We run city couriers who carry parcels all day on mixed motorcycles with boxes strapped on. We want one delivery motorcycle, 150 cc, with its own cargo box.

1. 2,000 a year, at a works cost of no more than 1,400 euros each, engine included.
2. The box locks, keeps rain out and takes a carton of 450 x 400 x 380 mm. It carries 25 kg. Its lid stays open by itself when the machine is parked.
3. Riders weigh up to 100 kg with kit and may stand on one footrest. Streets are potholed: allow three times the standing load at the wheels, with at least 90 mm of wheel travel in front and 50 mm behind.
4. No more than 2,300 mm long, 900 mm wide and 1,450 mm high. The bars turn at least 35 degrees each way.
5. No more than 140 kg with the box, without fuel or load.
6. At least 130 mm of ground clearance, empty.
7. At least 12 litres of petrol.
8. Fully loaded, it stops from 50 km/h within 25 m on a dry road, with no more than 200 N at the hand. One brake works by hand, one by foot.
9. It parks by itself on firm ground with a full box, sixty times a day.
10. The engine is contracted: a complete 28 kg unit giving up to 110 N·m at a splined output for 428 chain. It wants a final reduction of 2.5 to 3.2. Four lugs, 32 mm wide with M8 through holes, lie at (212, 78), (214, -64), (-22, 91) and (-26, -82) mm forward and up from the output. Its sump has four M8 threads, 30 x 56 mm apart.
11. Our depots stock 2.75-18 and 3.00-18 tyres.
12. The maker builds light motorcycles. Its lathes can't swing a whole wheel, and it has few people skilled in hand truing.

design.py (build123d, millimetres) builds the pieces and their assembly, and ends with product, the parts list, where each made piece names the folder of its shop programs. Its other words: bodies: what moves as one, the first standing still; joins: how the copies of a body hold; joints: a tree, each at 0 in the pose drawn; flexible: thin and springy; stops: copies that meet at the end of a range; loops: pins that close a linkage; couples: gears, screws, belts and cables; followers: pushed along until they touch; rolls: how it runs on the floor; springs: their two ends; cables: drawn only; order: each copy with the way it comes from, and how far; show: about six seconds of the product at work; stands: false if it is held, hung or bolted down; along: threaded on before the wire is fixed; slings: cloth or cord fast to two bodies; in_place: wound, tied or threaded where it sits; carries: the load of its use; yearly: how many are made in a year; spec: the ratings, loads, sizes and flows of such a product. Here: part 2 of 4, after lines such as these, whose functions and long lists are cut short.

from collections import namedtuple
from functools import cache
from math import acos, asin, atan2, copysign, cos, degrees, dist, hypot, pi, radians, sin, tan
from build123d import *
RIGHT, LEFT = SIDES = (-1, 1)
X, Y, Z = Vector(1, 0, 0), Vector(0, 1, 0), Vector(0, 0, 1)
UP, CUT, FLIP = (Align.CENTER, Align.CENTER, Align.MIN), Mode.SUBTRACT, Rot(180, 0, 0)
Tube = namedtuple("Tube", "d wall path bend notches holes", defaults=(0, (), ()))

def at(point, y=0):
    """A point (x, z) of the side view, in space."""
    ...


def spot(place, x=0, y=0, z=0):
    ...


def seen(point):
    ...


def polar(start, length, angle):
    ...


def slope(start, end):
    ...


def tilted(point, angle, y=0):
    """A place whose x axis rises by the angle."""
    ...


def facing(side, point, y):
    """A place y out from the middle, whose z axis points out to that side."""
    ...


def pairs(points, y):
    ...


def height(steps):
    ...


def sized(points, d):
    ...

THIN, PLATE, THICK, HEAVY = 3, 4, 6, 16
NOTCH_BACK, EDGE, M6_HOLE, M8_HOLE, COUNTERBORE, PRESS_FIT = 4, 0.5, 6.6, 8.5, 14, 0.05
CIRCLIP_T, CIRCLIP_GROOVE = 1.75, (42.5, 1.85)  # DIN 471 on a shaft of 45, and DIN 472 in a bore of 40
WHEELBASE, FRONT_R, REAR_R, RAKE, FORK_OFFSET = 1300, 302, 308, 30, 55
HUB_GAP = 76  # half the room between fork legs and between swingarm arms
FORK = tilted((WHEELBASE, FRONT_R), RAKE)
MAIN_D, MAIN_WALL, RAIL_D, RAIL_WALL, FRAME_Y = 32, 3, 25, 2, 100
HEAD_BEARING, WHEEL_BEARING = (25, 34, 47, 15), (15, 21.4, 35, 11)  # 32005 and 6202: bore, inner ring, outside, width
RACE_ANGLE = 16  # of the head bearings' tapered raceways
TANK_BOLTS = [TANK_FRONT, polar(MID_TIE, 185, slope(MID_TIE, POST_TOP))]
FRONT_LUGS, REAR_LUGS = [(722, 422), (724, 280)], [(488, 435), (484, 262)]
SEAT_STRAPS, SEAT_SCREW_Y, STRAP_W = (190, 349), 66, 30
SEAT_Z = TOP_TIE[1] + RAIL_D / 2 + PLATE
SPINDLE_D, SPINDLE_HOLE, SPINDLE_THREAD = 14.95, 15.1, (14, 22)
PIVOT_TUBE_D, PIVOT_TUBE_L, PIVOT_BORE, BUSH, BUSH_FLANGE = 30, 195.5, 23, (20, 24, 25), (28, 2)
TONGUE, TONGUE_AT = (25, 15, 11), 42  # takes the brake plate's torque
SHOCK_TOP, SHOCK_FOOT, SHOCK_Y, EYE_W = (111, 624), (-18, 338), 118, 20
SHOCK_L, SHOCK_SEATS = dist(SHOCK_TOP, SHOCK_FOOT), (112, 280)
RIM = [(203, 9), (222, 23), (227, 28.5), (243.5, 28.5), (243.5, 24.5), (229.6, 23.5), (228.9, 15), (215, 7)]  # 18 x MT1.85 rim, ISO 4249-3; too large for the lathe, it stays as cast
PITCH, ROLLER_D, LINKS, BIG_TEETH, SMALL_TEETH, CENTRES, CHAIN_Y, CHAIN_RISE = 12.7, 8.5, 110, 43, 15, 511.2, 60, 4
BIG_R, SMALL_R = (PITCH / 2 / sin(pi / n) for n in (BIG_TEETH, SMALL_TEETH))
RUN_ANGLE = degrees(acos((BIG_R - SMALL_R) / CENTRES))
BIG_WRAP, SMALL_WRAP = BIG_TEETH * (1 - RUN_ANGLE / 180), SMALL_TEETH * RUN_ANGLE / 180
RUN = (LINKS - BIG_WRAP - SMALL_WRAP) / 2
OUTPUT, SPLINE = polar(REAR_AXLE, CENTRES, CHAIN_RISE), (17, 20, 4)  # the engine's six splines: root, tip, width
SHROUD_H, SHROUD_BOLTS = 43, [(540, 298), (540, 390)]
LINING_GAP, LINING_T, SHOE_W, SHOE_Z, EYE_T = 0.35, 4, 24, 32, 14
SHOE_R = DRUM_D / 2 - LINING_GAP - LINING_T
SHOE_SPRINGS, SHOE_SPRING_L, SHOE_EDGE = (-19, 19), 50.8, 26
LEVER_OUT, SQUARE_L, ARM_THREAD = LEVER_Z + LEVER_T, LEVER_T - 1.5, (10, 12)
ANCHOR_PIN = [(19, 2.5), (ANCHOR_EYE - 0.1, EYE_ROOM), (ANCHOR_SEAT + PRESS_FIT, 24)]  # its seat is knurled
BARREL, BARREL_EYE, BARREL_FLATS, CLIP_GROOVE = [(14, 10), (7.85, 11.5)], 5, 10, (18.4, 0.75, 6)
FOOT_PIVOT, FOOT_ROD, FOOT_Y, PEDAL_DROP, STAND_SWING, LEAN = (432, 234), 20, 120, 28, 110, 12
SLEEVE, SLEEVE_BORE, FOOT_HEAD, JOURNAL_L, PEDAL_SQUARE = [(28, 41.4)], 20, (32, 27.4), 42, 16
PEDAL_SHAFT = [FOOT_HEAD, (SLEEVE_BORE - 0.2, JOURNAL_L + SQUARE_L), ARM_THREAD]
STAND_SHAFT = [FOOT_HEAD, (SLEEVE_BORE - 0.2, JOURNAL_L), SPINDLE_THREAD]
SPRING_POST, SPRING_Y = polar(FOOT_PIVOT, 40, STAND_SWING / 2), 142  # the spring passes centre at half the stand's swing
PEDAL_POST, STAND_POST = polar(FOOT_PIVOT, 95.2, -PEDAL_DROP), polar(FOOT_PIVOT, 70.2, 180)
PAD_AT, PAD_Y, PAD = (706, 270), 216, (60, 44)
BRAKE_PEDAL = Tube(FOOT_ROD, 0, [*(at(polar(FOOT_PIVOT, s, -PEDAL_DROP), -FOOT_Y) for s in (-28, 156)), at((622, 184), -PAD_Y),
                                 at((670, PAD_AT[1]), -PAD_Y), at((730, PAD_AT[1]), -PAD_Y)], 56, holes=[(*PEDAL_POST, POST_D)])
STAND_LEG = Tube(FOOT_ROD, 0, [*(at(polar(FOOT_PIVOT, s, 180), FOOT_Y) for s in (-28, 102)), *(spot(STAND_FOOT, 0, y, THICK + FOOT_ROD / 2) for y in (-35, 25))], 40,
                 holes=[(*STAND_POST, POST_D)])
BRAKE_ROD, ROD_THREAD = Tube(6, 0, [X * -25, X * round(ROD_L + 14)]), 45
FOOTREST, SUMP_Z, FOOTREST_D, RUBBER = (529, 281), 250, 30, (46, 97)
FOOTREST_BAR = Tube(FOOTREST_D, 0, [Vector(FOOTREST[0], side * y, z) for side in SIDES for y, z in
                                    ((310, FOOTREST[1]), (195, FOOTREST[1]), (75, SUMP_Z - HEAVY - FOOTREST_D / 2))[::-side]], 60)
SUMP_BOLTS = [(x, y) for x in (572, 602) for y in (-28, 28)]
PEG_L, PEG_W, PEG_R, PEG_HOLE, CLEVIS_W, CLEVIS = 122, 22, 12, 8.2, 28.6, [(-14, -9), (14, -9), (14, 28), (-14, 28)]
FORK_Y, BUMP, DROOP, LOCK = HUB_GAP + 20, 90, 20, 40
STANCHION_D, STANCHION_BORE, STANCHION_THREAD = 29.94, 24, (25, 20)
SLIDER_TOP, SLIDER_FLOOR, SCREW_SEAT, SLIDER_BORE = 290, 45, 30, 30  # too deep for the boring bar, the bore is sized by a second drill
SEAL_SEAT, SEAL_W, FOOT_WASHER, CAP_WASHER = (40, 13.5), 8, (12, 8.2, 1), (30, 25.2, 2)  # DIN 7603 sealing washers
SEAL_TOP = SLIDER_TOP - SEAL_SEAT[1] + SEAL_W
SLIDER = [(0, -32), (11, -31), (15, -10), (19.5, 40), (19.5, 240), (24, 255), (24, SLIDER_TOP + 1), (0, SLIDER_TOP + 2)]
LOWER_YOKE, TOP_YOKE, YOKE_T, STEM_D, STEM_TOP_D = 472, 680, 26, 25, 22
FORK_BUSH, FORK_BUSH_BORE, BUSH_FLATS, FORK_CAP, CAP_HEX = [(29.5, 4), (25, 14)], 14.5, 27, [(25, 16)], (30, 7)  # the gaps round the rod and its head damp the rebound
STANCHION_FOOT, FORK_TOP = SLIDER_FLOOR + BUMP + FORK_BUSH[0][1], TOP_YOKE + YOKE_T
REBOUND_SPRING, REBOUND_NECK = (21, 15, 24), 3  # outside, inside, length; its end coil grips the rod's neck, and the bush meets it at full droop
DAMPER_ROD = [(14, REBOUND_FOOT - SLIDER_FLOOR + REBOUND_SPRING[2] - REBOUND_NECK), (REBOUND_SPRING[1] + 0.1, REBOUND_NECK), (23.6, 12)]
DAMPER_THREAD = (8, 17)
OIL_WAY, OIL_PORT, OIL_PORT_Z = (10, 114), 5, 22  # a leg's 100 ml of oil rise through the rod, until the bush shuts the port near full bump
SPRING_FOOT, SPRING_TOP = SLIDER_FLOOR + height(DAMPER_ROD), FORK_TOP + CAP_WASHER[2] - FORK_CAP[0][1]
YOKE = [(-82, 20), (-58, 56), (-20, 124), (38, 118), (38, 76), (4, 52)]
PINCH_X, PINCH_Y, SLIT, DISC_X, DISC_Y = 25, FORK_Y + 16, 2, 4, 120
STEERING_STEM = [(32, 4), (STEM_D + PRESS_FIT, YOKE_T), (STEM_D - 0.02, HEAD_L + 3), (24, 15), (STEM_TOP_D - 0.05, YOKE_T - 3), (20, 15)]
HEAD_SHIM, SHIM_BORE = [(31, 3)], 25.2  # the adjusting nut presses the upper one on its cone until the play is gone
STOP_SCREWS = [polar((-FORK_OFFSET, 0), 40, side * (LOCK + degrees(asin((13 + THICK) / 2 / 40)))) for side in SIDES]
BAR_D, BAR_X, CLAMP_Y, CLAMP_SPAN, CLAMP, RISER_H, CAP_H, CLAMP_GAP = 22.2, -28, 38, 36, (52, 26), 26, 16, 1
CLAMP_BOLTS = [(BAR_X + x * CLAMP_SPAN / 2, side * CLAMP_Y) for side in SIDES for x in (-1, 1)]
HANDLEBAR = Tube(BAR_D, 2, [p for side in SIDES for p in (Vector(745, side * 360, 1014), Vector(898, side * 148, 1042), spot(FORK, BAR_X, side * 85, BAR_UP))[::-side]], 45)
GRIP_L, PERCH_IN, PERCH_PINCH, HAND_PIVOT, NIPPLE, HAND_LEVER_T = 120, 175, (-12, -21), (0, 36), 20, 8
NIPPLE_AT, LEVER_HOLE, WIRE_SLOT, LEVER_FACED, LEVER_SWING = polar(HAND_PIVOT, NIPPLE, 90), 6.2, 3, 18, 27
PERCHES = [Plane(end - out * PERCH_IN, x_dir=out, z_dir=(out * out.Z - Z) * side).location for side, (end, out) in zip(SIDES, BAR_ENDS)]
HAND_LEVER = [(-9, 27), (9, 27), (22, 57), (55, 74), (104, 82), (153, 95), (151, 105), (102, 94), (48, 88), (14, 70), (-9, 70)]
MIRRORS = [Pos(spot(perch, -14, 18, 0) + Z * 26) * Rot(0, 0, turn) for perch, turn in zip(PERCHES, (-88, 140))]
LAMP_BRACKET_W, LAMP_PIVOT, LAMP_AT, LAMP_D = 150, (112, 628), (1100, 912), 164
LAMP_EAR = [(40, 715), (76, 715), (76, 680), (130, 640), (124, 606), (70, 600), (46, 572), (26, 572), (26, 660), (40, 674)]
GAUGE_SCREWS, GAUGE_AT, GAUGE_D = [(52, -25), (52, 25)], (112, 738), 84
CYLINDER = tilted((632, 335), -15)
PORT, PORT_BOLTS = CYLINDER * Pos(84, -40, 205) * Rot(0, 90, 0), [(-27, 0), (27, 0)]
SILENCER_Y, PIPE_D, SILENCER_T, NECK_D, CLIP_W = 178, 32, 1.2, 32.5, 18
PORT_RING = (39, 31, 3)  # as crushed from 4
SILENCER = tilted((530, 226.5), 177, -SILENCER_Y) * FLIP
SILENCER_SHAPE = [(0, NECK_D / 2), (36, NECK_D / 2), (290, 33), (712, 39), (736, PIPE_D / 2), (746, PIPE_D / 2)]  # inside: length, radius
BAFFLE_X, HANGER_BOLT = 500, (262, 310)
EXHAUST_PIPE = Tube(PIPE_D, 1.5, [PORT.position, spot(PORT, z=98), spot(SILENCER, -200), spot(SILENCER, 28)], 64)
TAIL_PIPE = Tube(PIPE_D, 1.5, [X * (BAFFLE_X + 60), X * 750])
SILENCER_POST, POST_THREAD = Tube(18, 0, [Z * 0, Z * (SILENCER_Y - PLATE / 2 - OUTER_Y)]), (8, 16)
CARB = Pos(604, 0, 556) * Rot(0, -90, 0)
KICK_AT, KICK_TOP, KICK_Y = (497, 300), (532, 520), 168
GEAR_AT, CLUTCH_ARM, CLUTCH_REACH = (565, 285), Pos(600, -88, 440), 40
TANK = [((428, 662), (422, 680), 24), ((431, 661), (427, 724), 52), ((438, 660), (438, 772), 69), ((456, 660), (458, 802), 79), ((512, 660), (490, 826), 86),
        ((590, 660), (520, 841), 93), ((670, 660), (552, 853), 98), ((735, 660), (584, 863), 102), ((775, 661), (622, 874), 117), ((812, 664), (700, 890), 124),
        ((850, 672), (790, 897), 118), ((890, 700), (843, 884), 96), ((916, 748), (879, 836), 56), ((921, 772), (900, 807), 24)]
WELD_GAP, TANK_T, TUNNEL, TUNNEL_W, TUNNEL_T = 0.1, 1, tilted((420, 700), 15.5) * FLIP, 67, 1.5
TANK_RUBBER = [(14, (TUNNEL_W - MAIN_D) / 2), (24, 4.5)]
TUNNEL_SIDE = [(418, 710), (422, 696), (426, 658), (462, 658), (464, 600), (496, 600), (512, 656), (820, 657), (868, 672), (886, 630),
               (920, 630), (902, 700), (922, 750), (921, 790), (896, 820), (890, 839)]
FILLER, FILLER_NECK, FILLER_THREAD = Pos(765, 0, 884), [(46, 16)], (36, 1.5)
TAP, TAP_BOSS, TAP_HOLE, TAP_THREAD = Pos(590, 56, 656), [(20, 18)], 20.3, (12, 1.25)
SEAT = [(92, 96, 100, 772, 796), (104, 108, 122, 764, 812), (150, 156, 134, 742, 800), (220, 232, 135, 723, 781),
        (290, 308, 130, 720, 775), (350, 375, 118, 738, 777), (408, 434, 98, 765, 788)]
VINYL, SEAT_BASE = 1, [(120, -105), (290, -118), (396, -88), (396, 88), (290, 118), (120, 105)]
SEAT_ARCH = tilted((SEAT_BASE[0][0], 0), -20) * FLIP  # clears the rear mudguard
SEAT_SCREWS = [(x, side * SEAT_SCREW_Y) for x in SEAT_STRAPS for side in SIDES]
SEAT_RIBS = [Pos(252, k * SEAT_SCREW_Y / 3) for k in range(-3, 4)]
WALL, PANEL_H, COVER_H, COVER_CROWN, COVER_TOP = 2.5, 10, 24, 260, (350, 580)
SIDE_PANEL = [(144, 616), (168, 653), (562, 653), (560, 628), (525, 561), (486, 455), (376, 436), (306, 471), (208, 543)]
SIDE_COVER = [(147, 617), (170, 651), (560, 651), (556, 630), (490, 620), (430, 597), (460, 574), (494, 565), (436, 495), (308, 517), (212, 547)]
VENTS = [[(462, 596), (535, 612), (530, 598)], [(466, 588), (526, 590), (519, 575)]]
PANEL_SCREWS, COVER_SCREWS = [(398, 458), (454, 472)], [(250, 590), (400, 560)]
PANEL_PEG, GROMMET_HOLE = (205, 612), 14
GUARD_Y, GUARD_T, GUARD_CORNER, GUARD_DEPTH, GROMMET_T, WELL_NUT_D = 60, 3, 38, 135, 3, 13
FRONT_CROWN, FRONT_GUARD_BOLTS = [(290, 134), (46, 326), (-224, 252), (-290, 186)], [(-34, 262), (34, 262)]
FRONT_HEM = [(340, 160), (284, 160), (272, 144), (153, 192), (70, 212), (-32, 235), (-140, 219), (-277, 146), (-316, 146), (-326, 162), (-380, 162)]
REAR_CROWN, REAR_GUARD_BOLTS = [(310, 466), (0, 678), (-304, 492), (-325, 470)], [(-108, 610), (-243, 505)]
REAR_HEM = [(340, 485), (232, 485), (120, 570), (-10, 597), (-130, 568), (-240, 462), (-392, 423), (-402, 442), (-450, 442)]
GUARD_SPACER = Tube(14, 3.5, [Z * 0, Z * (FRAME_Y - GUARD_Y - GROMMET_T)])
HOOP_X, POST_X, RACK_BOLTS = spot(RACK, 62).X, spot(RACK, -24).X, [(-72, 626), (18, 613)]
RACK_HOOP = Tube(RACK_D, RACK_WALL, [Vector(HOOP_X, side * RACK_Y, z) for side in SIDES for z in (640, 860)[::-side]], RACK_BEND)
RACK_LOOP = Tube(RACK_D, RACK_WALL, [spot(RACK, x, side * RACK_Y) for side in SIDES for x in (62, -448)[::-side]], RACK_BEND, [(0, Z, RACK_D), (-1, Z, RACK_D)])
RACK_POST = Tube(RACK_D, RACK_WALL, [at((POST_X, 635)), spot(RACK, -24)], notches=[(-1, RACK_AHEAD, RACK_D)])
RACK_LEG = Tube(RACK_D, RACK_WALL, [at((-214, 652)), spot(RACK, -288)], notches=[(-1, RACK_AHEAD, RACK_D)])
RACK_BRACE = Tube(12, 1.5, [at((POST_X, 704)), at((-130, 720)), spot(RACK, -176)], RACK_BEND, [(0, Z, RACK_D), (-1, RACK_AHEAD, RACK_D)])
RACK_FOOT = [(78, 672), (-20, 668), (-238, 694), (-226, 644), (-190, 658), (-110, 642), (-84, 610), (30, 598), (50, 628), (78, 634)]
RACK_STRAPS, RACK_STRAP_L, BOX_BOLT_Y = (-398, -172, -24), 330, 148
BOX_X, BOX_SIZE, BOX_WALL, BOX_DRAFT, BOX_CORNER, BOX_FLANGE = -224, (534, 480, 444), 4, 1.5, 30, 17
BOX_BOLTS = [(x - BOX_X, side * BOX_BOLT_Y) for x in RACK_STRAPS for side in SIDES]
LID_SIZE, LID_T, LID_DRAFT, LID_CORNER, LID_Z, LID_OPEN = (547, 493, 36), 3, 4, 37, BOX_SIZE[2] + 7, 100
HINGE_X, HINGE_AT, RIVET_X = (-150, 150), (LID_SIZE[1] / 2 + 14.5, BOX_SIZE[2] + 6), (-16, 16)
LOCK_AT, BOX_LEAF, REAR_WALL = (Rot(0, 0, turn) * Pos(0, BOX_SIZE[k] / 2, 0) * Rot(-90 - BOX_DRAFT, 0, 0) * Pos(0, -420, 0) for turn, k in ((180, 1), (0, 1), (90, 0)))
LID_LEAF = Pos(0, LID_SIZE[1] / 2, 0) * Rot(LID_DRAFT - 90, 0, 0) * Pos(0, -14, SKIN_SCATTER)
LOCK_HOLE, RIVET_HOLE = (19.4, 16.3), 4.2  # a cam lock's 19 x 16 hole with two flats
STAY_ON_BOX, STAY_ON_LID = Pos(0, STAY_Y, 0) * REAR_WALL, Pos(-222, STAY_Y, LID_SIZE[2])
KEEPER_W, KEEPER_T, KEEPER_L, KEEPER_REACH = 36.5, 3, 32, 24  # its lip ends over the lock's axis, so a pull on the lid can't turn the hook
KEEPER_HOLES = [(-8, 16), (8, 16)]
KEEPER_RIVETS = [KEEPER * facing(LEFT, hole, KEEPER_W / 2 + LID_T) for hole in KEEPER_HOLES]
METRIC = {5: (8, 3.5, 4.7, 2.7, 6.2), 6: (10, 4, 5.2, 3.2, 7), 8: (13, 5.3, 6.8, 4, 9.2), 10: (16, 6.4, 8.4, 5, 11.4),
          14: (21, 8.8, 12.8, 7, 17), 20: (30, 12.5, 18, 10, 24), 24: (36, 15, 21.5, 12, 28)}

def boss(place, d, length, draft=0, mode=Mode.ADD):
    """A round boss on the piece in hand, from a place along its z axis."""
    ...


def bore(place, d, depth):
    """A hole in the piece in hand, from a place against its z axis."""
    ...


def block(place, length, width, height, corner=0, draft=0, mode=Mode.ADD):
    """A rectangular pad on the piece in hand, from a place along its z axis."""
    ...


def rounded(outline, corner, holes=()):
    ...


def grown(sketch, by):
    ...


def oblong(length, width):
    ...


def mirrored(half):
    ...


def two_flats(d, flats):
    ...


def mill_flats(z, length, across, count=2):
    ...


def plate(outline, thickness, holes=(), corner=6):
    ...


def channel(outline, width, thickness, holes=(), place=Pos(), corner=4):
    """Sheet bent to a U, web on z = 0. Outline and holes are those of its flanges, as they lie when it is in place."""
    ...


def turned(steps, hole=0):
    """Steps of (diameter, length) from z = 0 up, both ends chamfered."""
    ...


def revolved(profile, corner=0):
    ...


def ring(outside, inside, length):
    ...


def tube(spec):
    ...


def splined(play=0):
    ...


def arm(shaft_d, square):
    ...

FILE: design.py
def make_pedal_arm():
    return arm(SLEEVE_BORE, PEDAL_SQUARE)


def make_anchor_pin():
    return turned(ANCHOR_PIN)


def make_shoe_spring():
    return ring(9, 5.8, SHOE_SPRING_L)

def make_rod_barrel():
    with BuildPart() as piece:
        add(turned(BARREL))
        mill_flats(0, BARREL[0][1], BARREL_FLATS)
        add(Pos(0, 0, CLIP_GROOVE[0]) * ring(10, CLIP_GROOVE[2], CLIP_GROOVE[1]), mode=CUT)
        bore(facing(LEFT, (0, BARREL_EYE), 10), 6, 20)
    return piece.part


def make_brake_rod():
    return tube(BRAKE_ROD)


# Pedal, stand and footrests
def foot_shaft(steps):
    with BuildPart() as piece:
        add(turned(steps))
        bore(Pos(20, 0, steps[0][1] / 2) * Rot(0, 90, 0), FOOT_ROD, 40)
    return piece.part


def make_pedal_shaft():
    with BuildPart() as piece:
        add(foot_shaft(PEDAL_SHAFT), rotation=(0, 0, PEDAL_DROP))
        mill_flats(height(PEDAL_SHAFT[:2]) - SQUARE_L, SQUARE_L, PEDAL_SQUARE, 4)
    return piece.part


def make_stand_shaft():
    return foot_shaft(STAND_SHAFT)


def make_brake_pedal():
    return tube(BRAKE_PEDAL)


def make_stand_leg():
    return tube(STAND_LEG)


def make_foot_pad():
    return plate(oblong(*PAD), THICK, corner=12)


def make_return_spring():
    return ring(15, 10.6, round(dist(SPRING_POST, STAND_POST) - 8, 1))


def make_footrest_bar():
    return tube(FOOTREST_BAR)


def make_footrest_plate():
    return plate([(512, -45), (615, -45), (615, 45), (512, 45)], HEAVY, sized(SUMP_BOLTS, M8_HOLE))


def make_footrest_rubber():
    with BuildPart() as piece:
        with BuildSketch():
            Circle(RUBBER[0] / 2)
            with PolarLocations(RUBBER[0] / 2, 10):
                Circle(2, mode=CUT)
        extrude(amount=RUBBER[1])
        boss(Pos(), FOOTREST_D - 0.6, RUBBER[1] - 3.5, mode=CUT)
    return piece.part


def make_pillion_clevis():
    return channel(CLEVIS, CLEVIS_W, THIN, [(0, THIN + PEG_R, PEG_HOLE)])


@cache
def pillion_peg_casting():
    """The round side of the heel lets it fold out; the square side stops it against the clevis."""
    with BuildPart() as piece:
        with BuildSketch() as outline:
            Polygon((-PEG_R, -PEG_R), (PEG_L, -PEG_R), (PEG_L, PEG_R - 4), (-PEG_R, PEG_R), align=None)
            fillet(outline.vertices().sort_by_distance((-PEG_R, -PEG_R))[0], PEG_R)
            fillet(outline.vertices().group_by(Axis.X)[-1], 5)
        extrude(amount=PEG_W / 2, taper=2)
        chamfer(piece.edges().group_by(Axis.Z)[-1], 2)
        block(Pos(76, -2, 0), 88, 17, 18, 4, 2)
        block([Pos(x, -2, 18) * FLIP for x in range(44, 120, 16)], 12, 10.5, 16, 2.5, 3, CUT)
        block(Pos(21, 0, PEG_W / 2) * FLIP, 14, 12, PEG_W / 2 - 3, 3, 3, CUT)
        mirror(about=Plane.XY)
    return piece.part


def make_pillion_peg():
    with BuildPart() as piece:
        add(pillion_peg_casting())
        Hole(PEG_HOLE / 2)
    return piece.part


# Fork and handlebar
@cache
def slider_casting():
    """Axle boss, brake tongue and mudguard lugs face the wheel (-y); the reflector's pad faces out."""
    with BuildPart() as piece:
        add(revolved(SLIDER))
        boss(pairs([(0, 0)], 0), 31, FORK_Y - HUB_GAP, 3)
        block(facing(RIGHT, (0, TONGUE_AT + 4), 0), TONGUE[1] + 1.5, TONGUE[0], FORK_Y - HUB_GAP + TONGUE[2], 3, 2)
        block(facing(LEFT, (0, 205), 0), 18, 64, 25, 4, 3)
        block(pairs([(0, FRONT_GUARD_BOLTS[0][1])], 0), 66, 12, 5, 0, 3)
        boss([facing(LEFT, lug, 0) for lug in FRONT_GUARD_BOLTS], 17, 6, 2)
        boss([facing(RIGHT, lug, 0) for lug in FRONT_GUARD_BOLTS], 17, FORK_Y - GUARD_Y - GROMMET_T, 2)
    return piece.part


def make_fork_slider():
    with BuildPart() as piece:
        add(slider_casting())
        split(bisect_by=Plane.XY.offset(SLIDER_TOP), keep=Keep.BOTTOM)
        bore(Pos(0, 0, SLIDER_TOP), SLIDER_BORE, SLIDER_TOP - SLIDER_FLOOR)
        bore(Pos(0, 0, SLIDER_TOP), *SEAL_SEAT)
        boss(Pos(0, 0, SEAL_TOP), *CIRCLIP_GROOVE, mode=CUT)
        bore(Pos(0, 0, SLIDER_FLOOR), M8_HOLE, SLIDER_FLOOR - SCREW_SEAT)
        bore(Pos(0, 0, SCREW_SEAT), COUNTERBORE, 70)
        for x, z, d in [(0, 0, SPINDLE_HOLE), *sized(FRONT_GUARD_BOLTS, M6_HOLE)]:
            bore(facing(LEFT, (x, z), 40), d, 80)
    return piece.part


def make_stanchion():
    length = FORK_TOP - STANCHION_FOOT
    with BuildPart() as piece:
        add(turned([(STANCHION_D, length)], STANCHION_BORE))
        bore([Pos(0, 0, length), FLIP], *STANCHION_THREAD)
    return piece.part


def make_damper_rod():
    with BuildPart() as piece:
        add(turned(DAMPER_ROD, 6.8))
        bore(FLIP, *DAMPER_THREAD)
        bore(Pos(0, 0, height(DAMPER_ROD)), *OIL_WAY)
        bore(facing(LEFT, (0, OIL_PORT_Z), 10), OIL_PORT, 20)
    return piece.part


def make_fork_bush():
    with BuildPart() as piece:
        add(turned(FORK_BUSH, FORK_BUSH_BORE))
        mill_flats(0, FORK_BUSH[0][1], BUSH_FLATS)
    return piece.part


def make_fork_cap():
    with BuildPart() as piece:
        add(turned([*FORK_CAP, (CAP_HEX[0] + 5, CAP_HEX[1])]))
        add(hexagon(CAP_HEX[0], 30), mode=Mode.INTERSECT)
    return piece.part


def make_fork_spring():
    return ring(22, 14.4, SPRING_TOP - SPRING_FOOT)


def make_rebound_spring():
    return ring(*REBOUND_SPRING)


@cache
def yoke_forging(stock=0):
    with BuildPart() as piece:
        extrude(rounded(mirrored(YOKE), 14), YOKE_T / 2 + stock, taper=4)
        mirror(about=Plane.XY)
    return piece.part

def yoke(stem_d, tapped):
    """Both leg bores are slit to the front and drawn shut by an M8 screw."""
    with BuildPart() as piece:
        add(yoke_forging())
        for x, y, d in [(-FORK_OFFSET, 0, stem_d), (0, -FORK_Y, SLIDER_BORE), (0, FORK_Y, SLIDER_BORE), *sized(tapped, 8)]:
            with Locations((x, y)):
                Hole(d / 2)
        with Locations([(PINCH_X, side * FORK_Y) for side in SIDES]):
            Box(40, SLIT, YOKE_T, mode=CUT)
        bore(pairs([(PINCH_X, 0)], PINCH_Y + 15), COUNTERBORE, 15)
        bore(pairs([(PINCH_X, 0)], PINCH_Y), M8_HOLE, PINCH_Y - FORK_Y)
        bore(pairs([(PINCH_X, 0)], FORK_Y), 8, 17)
        bore(pairs([(PINCH_X, 0)], FORK_Y), 6.8, 20)
    return piece.part


def make_lower_yoke():
    with BuildPart() as piece:
        add(yoke(STEM_D, STOP_SCREWS))
        bore(pairs([(DISC_X, 0)], DISC_Y + 5), COUNTERBORE, 5)
        bore(pairs([(DISC_X, 0)], DISC_Y), 5, 12)
    return piece.part

def make_top_yoke():
    return yoke(STEM_TOP_D, CLAMP_BOLTS)


def make_steering_stem():
    return turned(STEERING_STEM)


def make_head_shim():
    return turned(HEAD_SHIM, SHIM_BORE)


def head_race(d):  # from the raceway to the bore (the cone with its rollers) or to the outside (the cup)
    _, race, _, width = HEAD_BEARING
    return revolved([(d / 2, 0), (race / 2 + width * tan(radians(RACE_ANGLE)), 0), (race / 2, width), (d / 2, width)])


def clamp_section(tall, corner):
    with BuildSketch() as sketch:
        Rectangle(CLAMP[0], tall, align=(Align.CENTER, Align.MIN))
        fillet(sketch.vertices(), corner)
        with Locations((0, -CLAMP_GAP / 2)):
            Circle(BAR_D / 2, mode=CUT)
    return sketch.sketch


def bar_clamp(tall):
    with BuildPart() as piece:
        extrude(clamp_section(tall, 1.5), CLAMP[1] / 2, both=True)
        bore([facing(LEFT, (x * CLAMP_SPAN / 2, 0), tall) for x in (-1, 1)], M8_HOLE, tall)
    return piece.part


def make_bar_riser():
    return bar_clamp(RISER_H)


def make_bar_cap():
    return bar_clamp(CAP_H)


def make_handlebar():
    return tube(HANDLEBAR)


@cache
def hand_lever_forging():
    with BuildPart() as piece:
        with BuildSketch() as outline:
            Polygon(*HAND_LEVER, align=None)
            fillet(outline.vertices().filter_by(lambda v: 12 < v.X < 150), 25)
            fillet(outline.vertices().group_by(Axis.Y)[0], 9)
            fillet(outline.vertices().sort_by_distance(HAND_LEVER[-1])[0], 4)
        extrude(amount=HAND_LEVER_T / 2 + 0.8, taper=5)
        fillet(piece.edges().group_by(Axis.Z)[-1], 1.5)
        mirror(about=Plane.XY)
        with Locations((152, 100)):
            Sphere(7.5)
    return piece.part


def make_hand_lever():
    with BuildPart() as piece:
        add(hand_lever_forging())
        with Locations(HAND_PIVOT, NIPPLE_AT):
            Hole(LEVER_HOLE / 2)
        block([Rot(turn, 0, 0) * Pos(0, 0, HAND_LEVER_T / 2) for turn in (0, 180)], 2 * LEVER_FACED, 200, 2, mode=CUT)
        block(Pos(-5, NIPPLE_AT[1], -WIRE_SLOT / 2), 10, WIRE_SLOT, HAND_LEVER_T, mode=CUT)
    return piece.part


def make_lamp_bracket():
    """Clamped under the risers; the gauges stand on its web and the headlamp hangs between its ears."""
    with BuildPart() as piece:
        add(channel(LAMP_EAR, LAMP_BRACKET_W, THIN, [(*LAMP_PIVOT, M8_HOLE)], Pos(0, 0, FORK_TOP + THIN) * FLIP))
        extrude(rounded(mirrored([(-32, 23), (-56, 23), (-56, 54), (50, 54)]), 5, sized(CLAMP_BOLTS, M8_HOLE)), THIN)
        with Locations(GAUGE_SCREWS):
            Hole(M6_HOLE / 2)
    return piece.part


# Exhaust
def make_exhaust_pipe():
    return tube(EXHAUST_PIPE)


def make_exhaust_flange():
    return plate(mirrored([(-37, 8), (0, 26), (37, 8)]), PLATE, [(0, 0, PIPE_D + 0.2), *sized(PORT_BOLTS, M6_HOLE)])


def silencer_radius(x):
    (x0, r0), (x1, r1) = next(pair for pair in zip(SILENCER_SHAPE, SILENCER_SHAPE[1:]) if pair[1][0] >= x)
    return r0 + (r1 - r0) * (x - x0) / (x1 - x0)


def silencer_form(grow=0):
    """Half the silencer's room, or with grow its outside; the necks run on past both ends."""
    (start, neck), *body, (end, tail) = SILENCER_SHAPE
    with BuildPart() as piece:
        with BuildSketch():
            add(grown(rounded(mirrored([(start - 60, neck), *body, (end + 60, tail)]), 10), grow))
            split(bisect_by=Plane.XZ, keep=Keep.BOTTOM)
        revolve(axis=Axis.X, revolution_arc=180)
    return piece.part


def make_silencer_half():
    length = SILENCER_SHAPE[-1][0]
    with BuildPart() as piece:
        add(silencer_form(SILENCER_T))
        add(silencer_form(), mode=CUT)
        block(Pos(length / 2, 0, -1), length, 100, 50, mode=Mode.INTERSECT)
        block(Pos(), 2 * CLIP_W + 4, 100, SLIT / 2, mode=CUT)  # under the clip the seam stays open
    return piece.part


def make_baffle():
    with BuildPart() as piece:
        boss(Pos(), round(2 * silencer_radius(BAFFLE_X) - 0.1, 1), 1.5)
        with PolarLocations(25, 8):
            Hole(5)
    return piece.part


def make_tail_pipe():
    return tube(TAIL_PIPE)


def make_silencer_hanger():
    x, z = seen(spot(SILENCER.inverse(), *at(HANGER_BOLT)))
    foot = [(s, silencer_radius(s) + SILENCER_T) for s in (x - 45, x + 12)]
    return plate([*foot, (x + 12, z + 12), (x - 12, z + 12)], PLATE, [(x, z, M8_HOLE)], 3)


def make_silencer_post():
    with BuildPart() as piece:
        add(tube(SILENCER_POST))
        bore(Pos(SILENCER_POST.path[1]), 6.8, POST_THREAD[1] + 4)
        bore(Pos(SILENCER_POST.path[1]), *POST_THREAD)
    return piece.part


# Tank and seat
def arch(start, end, rise, fullness=3.2, lean=0.04):
    """A full, rounded arch from start to end; its flanks lean in a little for draft."""
    middle, half = (start + end) / 2, (start - end) / 2
    turns = [radians(a) for a in (12, 35, 62, 90, 118, 145, 168)]
    points = [middle + half * copysign(abs(cos(t)) ** (2 / fullness), cos(t)) * 0.98 + rise * sin(t) ** (2 / fullness) for t in turns]
    lean = half.normalized() * lean
    return Edge.make_spline([start, *points, end], [(rise.normalized() * way - lean) * rise.length * 0.38 for way in (1, -1)], parameters=list(range(9)), scale=False)


@cache
def tank_form():
    """The outside of the right half."""
    with BuildPart() as piece:
        loft([Face(Wire([arch(at(top), at(foot), Y * -half), Edge.make_line(at(foot), at(top))])) for foot, top, half in TANK])
    return piece.part


def tank_pressing():
    with BuildPart() as piece:
        thicken(tank_form().faces().sort_by(SortBy.AREA)[-1], -TANK_T)
    return piece.part


@cache
def make_right_tank_half():
    with BuildPart() as piece:
        add(tank_pressing())
        add(TUNNEL * Pos(Z * -WELD_GAP) * tunnel_room(), mode=CUT)
        boss(FILLER, FILLER_NECK[0][0], 30, mode=CUT)
    return piece.part


def tunnel_room(inset=0):
    with BuildPart() as room:
        block(Pos(-50, 0, 200) * Rot(0, 90, 0), 400 - 2 * inset, TUNNEL_W - 2 * inset, 700, 2 * TUNNEL_T - inset)
    return room.part


def make_left_tank_half():
    with BuildPart() as piece:
        add(make_right_tank_half().mirror(Plane.XZ))
        boss(TAP, TAP_HOLE, 30, mode=CUT)
    return piece.part


def make_tank_tunnel():
    return channel(TUNNEL_SIDE, TUNNEL_W, TUNNEL_T, sized(TANK_BOLTS, TANK_RUBBER[0][0]), TUNNEL)


def make_filler_neck():
    return turned(FILLER_NECK, FILLER_THREAD[0])


def make_tap_boss():
    return turned(TAP_BOSS, TAP_THREAD[0])


@cache
def seat_form(inset=0, below=0):
    """Straight flanks up to the seam, and a crowned top."""
    sections = []
    for k, (foot, top, half, seam, crown) in enumerate(SEAT):
        shift = inset * ((k == 0) - (k == len(SEAT) - 1))
        base, lean = Vector(foot + shift, 0, 0), Vector((top - foot) / (crown - SEAT_Z), 0, 1)
        low = [base - lean * below + Y * side * (half - inset) for side in SIDES]
        high = [base + lean * (seam - SEAT_Z) + Y * side * (half - inset - 5) for side in SIDES]
        sections.append(Face(Wire([arch(*high, lean * (crown - seam - inset), 2.3, 0.85), *Wire.make_polygon([high[1], low[1], low[0], high[0]], close=False).edges()])))
    with BuildPart() as piece:
        loft(sections)
    return piece.part


def seat_arch():
    with BuildPart() as piece:
        block(SEAT_ARCH, 80, 96, 20, draft=-5)
    return piece.part


def make_seat_base():
    with BuildPart() as piece:
        extrude(rounded(SEAT_BASE, 20), THIN, taper=3)
        boss([Pos(*screw) for screw in SEAT_SCREWS], 14, 14, 1)
        block(SEAT_RIBS, 260, 2.5, 12, draft=1)
        bore([Pos(*screw, 14) for screw in SEAT_SCREWS], 7, 14)
    return piece.part


def make_seat_foam():
    with BuildPart() as piece:
        add(seat_form(VINYL, 1))
        split(bisect_by=Plane.XY.offset(THIN))
        boss([Pos(*screw) for screw in SEAT_SCREWS], 18, 18, 5, CUT)
        block(SEAT_RIBS, 266, 8, 13, draft=5, mode=CUT)
        add(seat_arch(), mode=CUT)
    return piece.part


def make_seat_cover():
    with BuildPart() as piece:
        add(seat_form())
        add(seat_form(VINYL, 1), mode=CUT)
        add(seat_arch(), mode=CUT)
    return piece.part


# Covers and mudguards
def panel_form(inset=0):
    with BuildPart() as piece:
        extrude(grown(rounded(SIDE_PANEL, 8), -inset), PANEL_H - inset, taper=4)
        fillet(piece.edges().group_by(Axis.Z)[-1], 3.5 - inset)
    return piece.part


@cache
def make_right_side_panel():
    with BuildPart() as piece:
        add(panel_form())
        add(panel_form(WALL), mode=CUT)
        boss([Pos(*screw, PANEL_H - 1) * FLIP for screw in PANEL_SCREWS], 10.5, PANEL_H - 1, 1)
        boss(Pos(*PANEL_PEG, PANEL_H - 1) * FLIP, 8.5, 19, 1)
        boss(Pos(*PANEL_PEG, PANEL_H) * FLIP, 4.5, 20, 1, CUT)
        bore([Pos(*screw, PANEL_H) for screw in PANEL_SCREWS], 5.5, PANEL_H)
        bore([Pos(*screw, PANEL_H) for screw in COVER_SCREWS], 4.5, PANEL_H)
        for vent in VENTS:
            extrude(rounded(vent, 1.5), PANEL_H, mode=CUT)
    return piece.part


def make_left_side_panel():
    return make_right_side_panel().mirror(Plane.XZ)


def cover_form(inset=0):
    with BuildPart() as piece:
        extrude(grown(rounded(SIDE_COVER, 7), -inset), COVER_H + 2, taper=3)
        with Locations((*COVER_TOP, COVER_H - COVER_CROWN)):
            Cylinder(COVER_CROWN - inset, 600, rotation=(0, 90, 0), mode=Mode.INTERSECT)
        fillet(piece.faces().sort_by_distance((*COVER_TOP, COVER_H))[0].edges(), 4 - inset)
    return piece.part


@cache
def make_right_side_cover():
    with BuildPart() as piece:
        add(cover_form())
        add(cover_form(WALL), mode=CUT)
        boss([Pos(*screw) for screw in COVER_SCREWS], 8, COVER_H - 2, -0.7)
        boss([Pos(*screw) for screw in COVER_SCREWS], 3.4, COVER_H - 3.5, 0.5, CUT)
    return piece.part


def make_left_side_cover():
    return make_right_side_cover().mirror(Plane.XZ)


def guard_form(crown, inset=0):
    """The mudguard's section, filled, swept over the wheel and out along its tail."""
    top = GUARD_Y - 2 - inset
    with BuildPart() as piece:
        with BuildLine():
            over = ThreePointArc(*map(at, crown[:3]))
            tail = TangentArc(over @ 1, at(crown[3]), tangent=over % 1)
            Line(tail @ 1, tail @ 1 + tail % 1 * 110)
        with BuildSketch(Plane(over @ 0, x_dir=(over % 0).cross(Y), z_dir=over % 0)) as section:
            Polygon(*mirrored([(inset, top), (GUARD_DEPTH + inset, top + GUARD_DEPTH * tan(radians(2)))]), align=None)
            fillet(section.vertices().group_by(Axis.X)[0], GUARD_CORNER - inset)
        sweep()
    return piece.part


def under_hem(hem):
    return facing(RIGHT, (0, 0), -150) * plate([*hem, (hem[-1][0], 0), (hem[0][0], 0)], 300, corner=12)


def mudguard(crown, hem, bolts=()):
    with BuildPart() as piece:
        add(guard_form(crown))
        add(guard_form(crown, GUARD_T), mode=CUT)
        add(under_hem(hem), mode=CUT)
        for bolt in bolts:
            bore(facing(LEFT, bolt, 100), WELL_NUT_D, 200)
    return piece.part


def make_front_mudguard():
    return mudguard(FRONT_CROWN, FRONT_HEM, FRONT_GUARD_BOLTS)


def make_rear_mudguard():
    return mudguard(REAR_CROWN, REAR_HEM, REAR_GUARD_BOLTS)


def make_guard_spacer():
    return tube(GUARD_SPACER)


# Rack and box
def make_rack_hoop():
    return tube(RACK_HOOP)


def make_rack_loop():
    return tube(RACK_LOOP)


def make_rack_post():
    return tube(RACK_POST)


def make_rack_leg():
    return tube(RACK_LEG)


def make_rack_brace():
    return tube(RACK_BRACE)


def make_rack_foot():
    return plate(RACK_FOOT, PLATE, sized(RACK_BOLTS, M8_HOLE))


def make_rack_strap():
    return plate(oblong(STRAP_W, RACK_STRAP_L), PLATE, [(0, side * BOX_BOLT_Y, M8_HOLE) for side in SIDES], 0)


def make_floor_plate():
    return plate(oblong(50, RACK_STRAP_L + 20), 2, [(0, side * BOX_BOLT_Y, M8_HOLE) for side in SIDES])


def box_form(inset=0):
    length, width, tall = BOX_SIZE
    flare = (tall - inset) * tan(radians(BOX_DRAFT)) - inset
    with BuildPart() as piece:
        block(Pos(0, 0, tall - inset) * FLIP, length + 2 * flare, width + 2 * flare, tall - 2 * inset, BOX_CORNER + flare, BOX_DRAFT)
        fillet(piece.edges().group_by(Axis.Z)[0], 20 - inset)
        fillet(piece.edges().group_by(Axis.Z)[-1], 7 - inset)
    return piece.part


def box_mouth():
    with BuildSketch() as sketch:
        RectangleRounded(LID_SIZE[0] - 2 * BOX_FLANGE, LID_SIZE[1] - 2 * BOX_FLANGE, LID_CORNER - BOX_FLANGE)
    return sketch.sketch


def leaf_rivets(leaf):
    return [Pos(x + step, 0, 0) * leaf for x in HINGE_X for step in RIVET_X]


def make_cargo_box():
    with BuildPart() as piece:
        add(box_form())
        add(box_form(BOX_WALL), mode=CUT)
        extrude(Pos(0, 0, BOX_SIZE[2]) * box_mouth(), -2 * BOX_WALL, mode=CUT)
        bore([Pos(*bolt, BOX_WALL) for bolt in BOX_BOLTS], M8_HOLE, BOX_WALL)
        extrude(LOCK_AT * two_flats(*LOCK_HOLE), 2 * BOX_WALL, both=True, mode=CUT)
        bore([rivet * Pos(0, 0, 1) for rivet in [*leaf_rivets(BOX_LEAF), STAY_ON_BOX]], RIVET_HOLE, 2 * BOX_WALL)
    return piece.part


def lid_form(inset=0, below=0):
    grow = below * tan(radians(LID_DRAFT)) - inset
    with BuildPart() as piece:
        block(Pos(0, 0, -below), LID_SIZE[0] + 2 * grow, LID_SIZE[1] + 2 * grow, LID_SIZE[2] - inset + below, LID_CORNER + grow, LID_DRAFT)
        fillet(piece.edges().group_by(Axis.Z)[-1], 12 - inset)
    return piece.part


def make_box_lid():
    with BuildPart() as piece:
        add(lid_form())
        add(lid_form(LID_T), mode=CUT)
        bore([rivet * Pos(0, 0, 1) for rivet in [*leaf_rivets(LID_LEAF), *KEEPER_RIVETS, STAY_ON_LID]], RIVET_HOLE, 2 * LID_T)
    return piece.part

def make_lock_keeper():
    with BuildPart() as piece:
        add(channel(oblong(KEEPER_L, 2 * KEEPER_REACH), KEEPER_W, KEEPER_T))
        bore([facing(LEFT, hole, KEEPER_W / 2) for hole in KEEPER_HOLES], RIVET_HOLE, KEEPER_T)
    return piece.part


# Bought: fasteners
def hexagon(flats, tall):
    with BuildPart() as piece:
        with BuildSketch():
            RegularPolygon(flats / 2, 6, major_radius=False)
        extrude(amount=tall)
    return piece.part


def bolt(d, length):
    with BuildPart() as piece:
        add(hexagon(*METRIC[d][:2]))
        boss(Pos(0, 0, -length), d, length)
    return piece.part


def screw(d, length, head, tall):
    return Pos(0, 0, -length) * turned([(d, length), (head, tall)]) - Pos(0, 0, tall / 2) * hexagon(0.7 * d, tall)


def nut(d, kind="lock"):
    with BuildPart() as piece:
        add(hexagon(METRIC[d][0], METRIC[d][{"plain": 2, "thin": 3, "lock": 4}[kind]]))
        Hole(d / 2)
    return piece.part


def rivet(grip):
    return revolved([(0, 2.4), (3.5, 0), (2, 0), (2, -grip), (3.5, -grip), (0, -grip - 2.4)])

def circlip(outside, inside):
    return ring(outside, inside, CIRCLIP_T) - Pos(inside / 2, 0) * Box(20, 8, 10)


def tube_plug(spec):
    return Pos(Z * -10) * turned([(spec.d - 2 * spec.wall + 0.08, 10), (spec.d - 0.5, 2)])


def neck_pin(foot_y):
    return turned([(8, SPRING_Y - foot_y - 1.5), (5, 3), (8, 6.5)])


def make_well_nut():
    """As drawn up: it bulges behind the mudguard."""
    neck, back = WELL_NUT_D / 2, -GROMMET_T - GUARD_T
    return revolved([(3, 0), (9, 0), (9, -GROMMET_T), (neck, -GROMMET_T), (neck, back), (neck + 1, back), (neck + 1, back - 3), (neck, back - 5), (neck, -16), (3, -16)])


def make_pivot_bush():
    return Pos(Z * -BUSH[2]) * turned([(BUSH[1] + PRESS_FIT, BUSH[2]), BUSH_FLANGE], BUSH[0])


def make_panel_grommet():
    neck = GROMMET_HOLE / 2
    return revolved(mirrored([(3.6, PLATE / 2 + 3.5), (neck + 1.5, PLATE / 2 + 3.5), (neck + 1.5, PLATE / 2), (neck, PLATE / 2)]))


# Bought: running gear
def tyre(radius, width):
    flange, bead = RIM[4:6]
    with BuildPart() as piece:
        with BuildSketch(Plane.XZ):
            with BuildLine():
                wall = ThreePointArc(flange, (radius - 40, width / 2), (radius - 19, width / 2 - 3))
                ThreePointArc(wall @ 1, (radius - 5, width / 4), (radius, 0))
                foot = Polyline(flange, bead, (bead[0], bead[1] - 6), (flange[0] + 2, flange[1] - 6))
                ThreePointArc(foot @ 1, (radius - 26, width / 2 - 12), (radius - 10, 0))
                mirror(about=Plane.XZ)
            make_face()
            with Locations((radius, 0), (radius - 5, width / 4), (radius - 5, -width / 4)):
                Rectangle(8, 3, mode=CUT)
        revolve()
    return piece.part


def make_valve():
    return revolved([(0, 3), (5.7, 3), (5.7, 0), (4.5, 0), (4.5, -22), (3.5, -24), (3.5, -46), (0, -46)])


def make_lining():
    with BuildPart() as piece:
        with BuildSketch(Plane.XZ.rotated((0, 0, 40))), Locations((SHOE_R + LINING_T / 2, 0)):
            Rectangle(LINING_T, SHOE_W)
        revolve(revolution_arc=110)
    return piece.part


def chain_pin(link):
    """Pins are counted from the top of the rear sprocket; x runs to the front sprocket."""
    past = link - BIG_WRAP
    if past <= 0:
        return Vector(polar((0, 0), BIG_R, RUN_ANGLE + link * 360 / BIG_TEETH))
    if RUN <= past <= RUN + SMALL_WRAP:
        return Vector(polar((CENTRES, 0), SMALL_R, (past - RUN) * 360 / SMALL_TEETH - RUN_ANGLE))
    angle, share = (-RUN_ANGLE, past / RUN) if past < RUN else (RUN_ANGLE, (LINKS - link) / RUN)
    return Vector(polar((CENTRES * share, 0), BIG_R + (SMALL_R - BIG_R) * share, angle))


def make_chain():
    pins = [chain_pin(link) for link in range(LINKS)]
    with BuildPart() as piece:
        with BuildSketch(Plane.XY.offset(3.9), Plane.XY.offset(-6.9)):
            for way, mode in ((1, Mode.ADD), (-1, CUT)):
                Polygon(*[a + (b - a) * share + (b - a).cross(Z) / PITCH * way * half for a, b in zip(pins, pins[1:] + pins[:1])
                          for share, half in ((0.2, 5.8), (0.5, 4), (0.8, 5.8))], align=None, mode=mode)
        extrude(amount=3)
        boss([Pos(pin - Z * 3.9) for pin in pins], ROLLER_D, 7.8)
    return piece.part


def shock_eye(z):
    boss(facing(LEFT, (0, z), -EYE_W / 2), 28, EYE_W)
    bore(facing(LEFT, (0, z), EYE_W), 12, 2 * EYE_W)


def make_shock_body():
    seat = SHOCK_SEATS[0]
    with BuildPart() as piece:
        add(revolved([(0, 10), (9, 10), (9, 22), (15, 28), (15, seat - 22), (19, seat - 20), (19, seat - 5), (26, seat - 4), (26, seat),
                      (15, seat), (15, 200), (5.05, 200), (5.05, 60), (0, 60)]))
        shock_eye(0)
    return piece.part


def make_shock_rod():
    seat = SHOCK_SEATS[1]
    with BuildPart() as piece:
        add(revolved([(0, 120), (5, 120), (5, seat), (27, seat), (27, 236), (28.5, 236), (28.5, seat), (24, seat + 4), (9, seat + 6), (9, SHOCK_L - 10), (0, SHOCK_L - 10)]))
        shock_eye(SHOCK_L)
    return piece.part


def make_shock_spring():
    wire, length = 7, SHOCK_SEATS[1] - SHOCK_SEATS[0]
    with BuildPart() as piece:
        with BuildLine():
            coil = Helix((length - wire) / 9, length - wire, 22.5, (0, 0, SHOCK_SEATS[0] + wire / 2))
        with BuildSketch(Plane(coil @ 0, z_dir=coil % 0)):
            Circle(wire / 2)
        sweep(is_frenet=True)
    return piece.part


def make_gaiter():
    length = LOWER_YOKE - SLIDER_TOP
    folds = [(27 - 3 * (k % 2), 3 + k * (length - 6) / 26) for k in range(27)]
    return revolved([(22.8, -14), (27, -14), *folds, (24, length), (14.2, length), (14.2, length - 3), *((r - 2, z) for r, z in folds[::-1]), (22.8, 0)])


# Bought: engine unit
def make_engine():
    case = [(476, 350), (476, 392), (535, 446), (688, 446), (728, 372), (722, 312), (682, SUMP_Z), (550, SUMP_Z)]
    cover = [(480, 290), (484, 398), (530, 440), (676, 440), (726, 362), (712, 298), (680, 264), (508, 264)]
    with BuildPart() as piece:
        extrude(Plane.XZ * rounded(case, 30), 48, both=True)
        boss(pairs(FRONT_LUGS + REAR_LUGS, 0), 27, MAIN_D / 2)
        block([facing(RIGHT, lug, -MAIN_D / 2) * Rot(0, 0, slope(lug, (600, 345))) * Pos(30, 0) for lug in FRONT_LUGS + REAR_LUGS], 60, 22, MAIN_D)
        # clutch cover with its two domes, badge, filler and screws; alternator cover; starter motor
        for side, sketch, depth, edge in ((RIGHT, rounded(cover, 34), 122, 20), (RIGHT, Pos(650, 332) * rounded(oblong(112, 112), 55), 150, 20),
                                         (RIGHT, Pos(562, 350) * rounded(oblong(126, 126), 62), 138, 14), (LEFT, Pos(640, 340) * rounded(oblong(160, 160), 79), 122, 30)):
            with BuildPart() as dome:
                extrude(Plane.XZ.offset(-40 * side) * sketch, depth - 40, dir=Y * side)
                fillet(dome.edges().group_by(Axis((0, 0, 0), Y * side))[-1], edge)
        block(facing(RIGHT, (558, 336), 136), 72, 15, 4, 4)
        boss(facing(RIGHT, (668, 405), 110), 26, 24)
        boss([facing(RIGHT, point, 40) for point in ((482, 350), (505, 416), (565, 438), (650, 438), (702, 396), (716, 325), (650, 266), (570, 266))], 13, 70)
        boss(facing(RIGHT, (548, 472), -48), 56, 110)
        # finned barrel and head, rocker box, ports and spark plug
        block(CYLINDER * Pos(0, 0, 90), 88, 88, 170, 30)
        block([CYLINDER * Pos(0, 0, z) for z in range(128, 184, 11)], 122, 124, 3, 24)
        block([CYLINDER * Pos(0, 0, z) for z in range(194, 250, 11)], 152, 146, 3, 26)
        with BuildPart() as rocker:
            block(CYLINDER * Pos(0, 0, 247), 140, 104, 68, 30, 3)
            fillet(rocker.faces().sort_by(Axis(CYLINDER))[-1].edges(), 18)
        block([CYLINDER * Pos(x, 0, 228) for x in (-30, 0, 30)], 7, 142, 68, 3, 0.2)
        block(PORT * Pos(0, 0, -44), 72, 46, 44, 16)
        bore(PORT, PIPE_D - 3, 30)
        bore(PORT, *PORT_RING[::2])
        bore([PORT * Pos(*hole) for hole in PORT_BOLTS], 6, 20)
        boss(CARB * Pos(0, 0, -50), 44, 62)
        bore(CARB * Pos(0, 0, 12), 32, 12)
        boss(CYLINDER * facing(LEFT, (14, 222), 40), 18, 62)
        # the clutch cable's stop, mounts and shaft holes
        block(CLUTCH_ARM * Pos(70, -26, -24), 6, 44, 42, 2)
        bore(CLUTCH_ARM * Pos(75, -CLUTCH_REACH, 10) * Rot(0, 90, 0), 7, 10)
        bore([facing(LEFT, hole, 48) for hole in SHROUD_BOLTS], 6, 16)
        bore([facing(LEFT, lug, 20) for lug in FRONT_LUGS + REAR_LUGS], M8_HOLE, 40)
        bore([Pos(*hole, SUMP_Z + 20) for hole in SUMP_BOLTS], 8, 20)
        bore([facing(LEFT, OUTPUT, 48), facing(LEFT, GEAR_AT, 48), facing(RIGHT, KICK_AT, 122), CLUTCH_ARM], 16.1, 30)
    return piece.part


def make_output_shaft():
    """Its shoulder is z = 0."""
    journal = [(16, 28.2), (25, CHAIN_Y - THICK / 2 - 48.2)]
    with BuildPart() as piece:
        add(Pos(Z * -height(journal)) * turned([*journal, (14, 28.5)]))
        extrude(splined(), THICK - 0.3)
    return piece.part


def make_sprocket_shroud():
    """Open to the rear, for the chain."""
    with BuildPart() as piece:
        block(Pos(490, -344), 124, 116, SHROUD_H, 12)
        fillet(piece.edges().group_by(Axis.Z)[-1], 4)
        offset(amount=-2.5, openings=piece.faces().sort_by(Axis.Z)[0])
        split(bisect_by=Plane.YZ.offset(470))
        boss([Pos(x, -z) for x, z in SHROUD_BOLTS], 13, SHROUD_H)
        bore([Pos(x, -z, SHROUD_H) for x, z in SHROUD_BOLTS], M6_HOLE, SHROUD_H)
    return piece.part


def make_kick_lever():
    with BuildPart() as piece:
        boss(facing(RIGHT, KICK_AT, 92.2), 16, 70)
        boss(facing(RIGHT, KICK_AT, KICK_Y - 13), 32, 26)
        add(tube(Tube(16, 0, [at(point, -KICK_Y) for point in (KICK_AT, (480, 385), (KICK_TOP[0], 455), KICK_TOP)], 70)))
        boss(Pos(at(KICK_TOP, -KICK_Y)), 12, 24)
    return piece.part


def make_kick_pedal():
    with BuildPart() as piece:
        add(turned([(24, 24)]))
        add(facing(LEFT, (0, 12), 0) * turned([(14, 20), (22, 65)]))
        Hole(6.05)
    return piece.part


def make_gear_lever():
    with BuildPart() as piece:
        boss(facing(LEFT, GEAR_AT, 18.2), 16, 126)
        add(tube(Tube(12, 0, [at(GEAR_AT, 136), at((690, 290), 136), at((690, 290), 170)], 18)))
        add(facing(LEFT, (690, 290), 160) * turned([(22, 50)]))
    return piece.part


def make_clutch_arm():
    with BuildPart() as piece:
        boss(Pos(0, 0, -29.8), 16, 40)
        block(Pos(0, -18, 8), 20, 58, 4, 9)
    return piece.part


def make_carburettor():
    with BuildPart() as piece:
        add(turned([(32, 12), (40, 50), (36, 12)]))
        add(Pos(0, 0, 37) * Rot(0, 90, 0) * turned([(26, 48), (32, 10), (8, 10)]))
        block(Pos(-16, 0, 37) * Rot(0, -90, 0), 46, 56, 34, 10, 5)
        boss(facing(LEFT, (-20, 37), 20), 7, 20)
        Hole(27 / 2)
    return piece.part


def make_air_filter():
    return revolved([(18, 0), (22, 0), (22, 12), (32, 14), (27, 50), (0, 50), (0, 46), (18, 46)])


def make_exhaust_clamp():
    with BuildPart() as piece:
        add(ring(NECK_D + 2 * SILENCER_T + 3, NECK_D + 2 * SILENCER_T, CLIP_W))
        boss(Pos(14, -23, CLIP_W / 2) * Rot(0, -90, 0), 10, 28)
    return piece.part


def make_fuel_cap():
    return revolved([(0, -12), (FILLER_THREAD[0] / 2, -12), (FILLER_THREAD[0] / 2, 0), (36, 0), (36, 5), (28, 9), (0, 10)])


def make_fuel_tap():
    with BuildPart() as piece:
        boss(Pos(0, 0, -12), TAP_THREAD[0], 12)
        add(turned([(22, 28), (7, 14)]))
        block(facing(RIGHT, (0, 18), 8), 8, 28, 12, 3)
        Hole(2)
    return piece.part


# Bought: controls and electrics
def switch_unit(k):
    """Split switch housing with the lever's bracket, the cable's adjuster and the mirror's boss."""
    along = Rot(0, 90, 0)
    with BuildPart() as piece:
        add(along * revolved([(5, -24), (17, -24), (17, 13), (24, 13), (24, 53), (5, 53)], 3))
        block(Pos(-16.5, 35, -9), 15, 70, 18, 3)
        add(Pos(-48, NIPPLE_AT[1]) * along * turned([(12, 8), (8, 12), (22, 4)]))
        bore(Pos(*NIPPLE_AT) * along, 6, 50)
        block([Pos(-4, 28, z) for z in (-9, HAND_LEVER_T / 2 + 0.2)], 28, 38, 4.8, 8)
        block([Pos(x, -24, -6) for x in (24, 42)], 12, 10, 12, 2)
        boss(PERCHES[k].inverse() * MIRRORS[k] * Pos(0, 0, -22), 17, 22)
        bore(PERCHES[k].inverse() * MIRRORS[k], 10, 16)
        bore(Pos(60, 0, 0) * along, BAR_D, 90)
        bore(Pos(*HAND_PIVOT, 9), 6.2, 18)
        block(Pos(*PERCH_PINCH, -9), 16, 16, 18, 3)
        block(Pos(-6, -20, -1), 38, 30, 2, mode=CUT)
        bore(Pos(*PERCH_PINCH, 9), 6.4, 9)
        bore(Pos(*PERCH_PINCH), 6, 9)
    return piece.part


def grip(inside):
    ribs = [(16 - k % 2, 10 + 8 * k) for k in range(14)]
    return revolved([(inside / 2, -1.8), (22, -1.8), (22, 3), *ribs, (17, GRIP_L), (13, GRIP_L + 4), (0, GRIP_L + 4), (0, GRIP_L + 0.2), (inside / 2, GRIP_L + 0.2)])


def mirror_face(side):
    return facing(side, (95, 162), 8)


def rear_view_mirror(side):
    with BuildPart() as piece:
        block(mirror_face(side) * FLIP, 135, 88, 26, 38, 20)
        fillet(piece.faces().sort_by(Axis(mirror_face(side)))[0].edges(), 14)
        add(tube(Tube(10, 0, [Z * -14, Z * 95, at((62, 150))], 30)))
        add(hexagon(14, 22))
    return piece.part


def make_headlamp():
    pivots = [tilted(LAMP_AT, -90).inverse() * FORK * ear for ear in pairs([LAMP_PIVOT], LAMP_BRACKET_W / 2 - THIN)]
    with BuildPart() as piece:
        with BuildSketch(Plane.XZ):
            with BuildLine():
                bowl = ThreePointArc((0, -68), (50, -46), (70, 8))
                Polyline(bowl @ 1, (LAMP_D / 2 - 2, 26), (LAMP_D / 2 + 2, 27), (LAMP_D / 2 + 2, 42), (LAMP_D / 2 - 4, 48), (0, 48), bowl @ 0)
            make_face()
        revolve()
        boss([pivot * Pos(0, 0, -20) for pivot in pivots], 24, 20)
        bore(pivots, 8, 16)
    return piece.part


def lens(d, rise):
    with BuildPart() as piece:
        with BuildSketch(Plane.XZ):
            Ellipse(d / 2, rise)
            Rectangle(d, d, align=Align.MIN, mode=Mode.INTERSECT)
        revolve()
    return piece.part


def make_indicator():
    with BuildPart() as piece:
        boss(Pos(0, 0, -14), 8, 14)
        boss(Pos(), 16, 80, 1)
        add(INDICATOR_LENS * FLIP * lens(62, 36))
    return piece.part


def make_gauge_set():
    with BuildPart() as piece:
        with Locations(GAUGES):
            add(revolved([(0, 0), (GAUGE_D / 2 - 8, 0), (GAUGE_D / 2, 8), (GAUGE_D / 2, 68), (GAUGE_D / 2 + 2, 69), (GAUGE_D / 2 + 2, 80),
                          (GAUGE_D / 2 - 3, 80), (GAUGE_D / 2 - 3, 74), (0, 74)]))
        block(Pos(GAUGE_SCREWS[0][0] + 4, 0, FORK_TOP + THIN), 32, 72, 48, 8)
        boss(Pos(36, 0, FORK_TOP + 20), 26, 40)  # ignition switch
        bore([Pos(*hole, FORK_TOP + 20) for hole in GAUGE_SCREWS], 6, 20)
    return piece.part
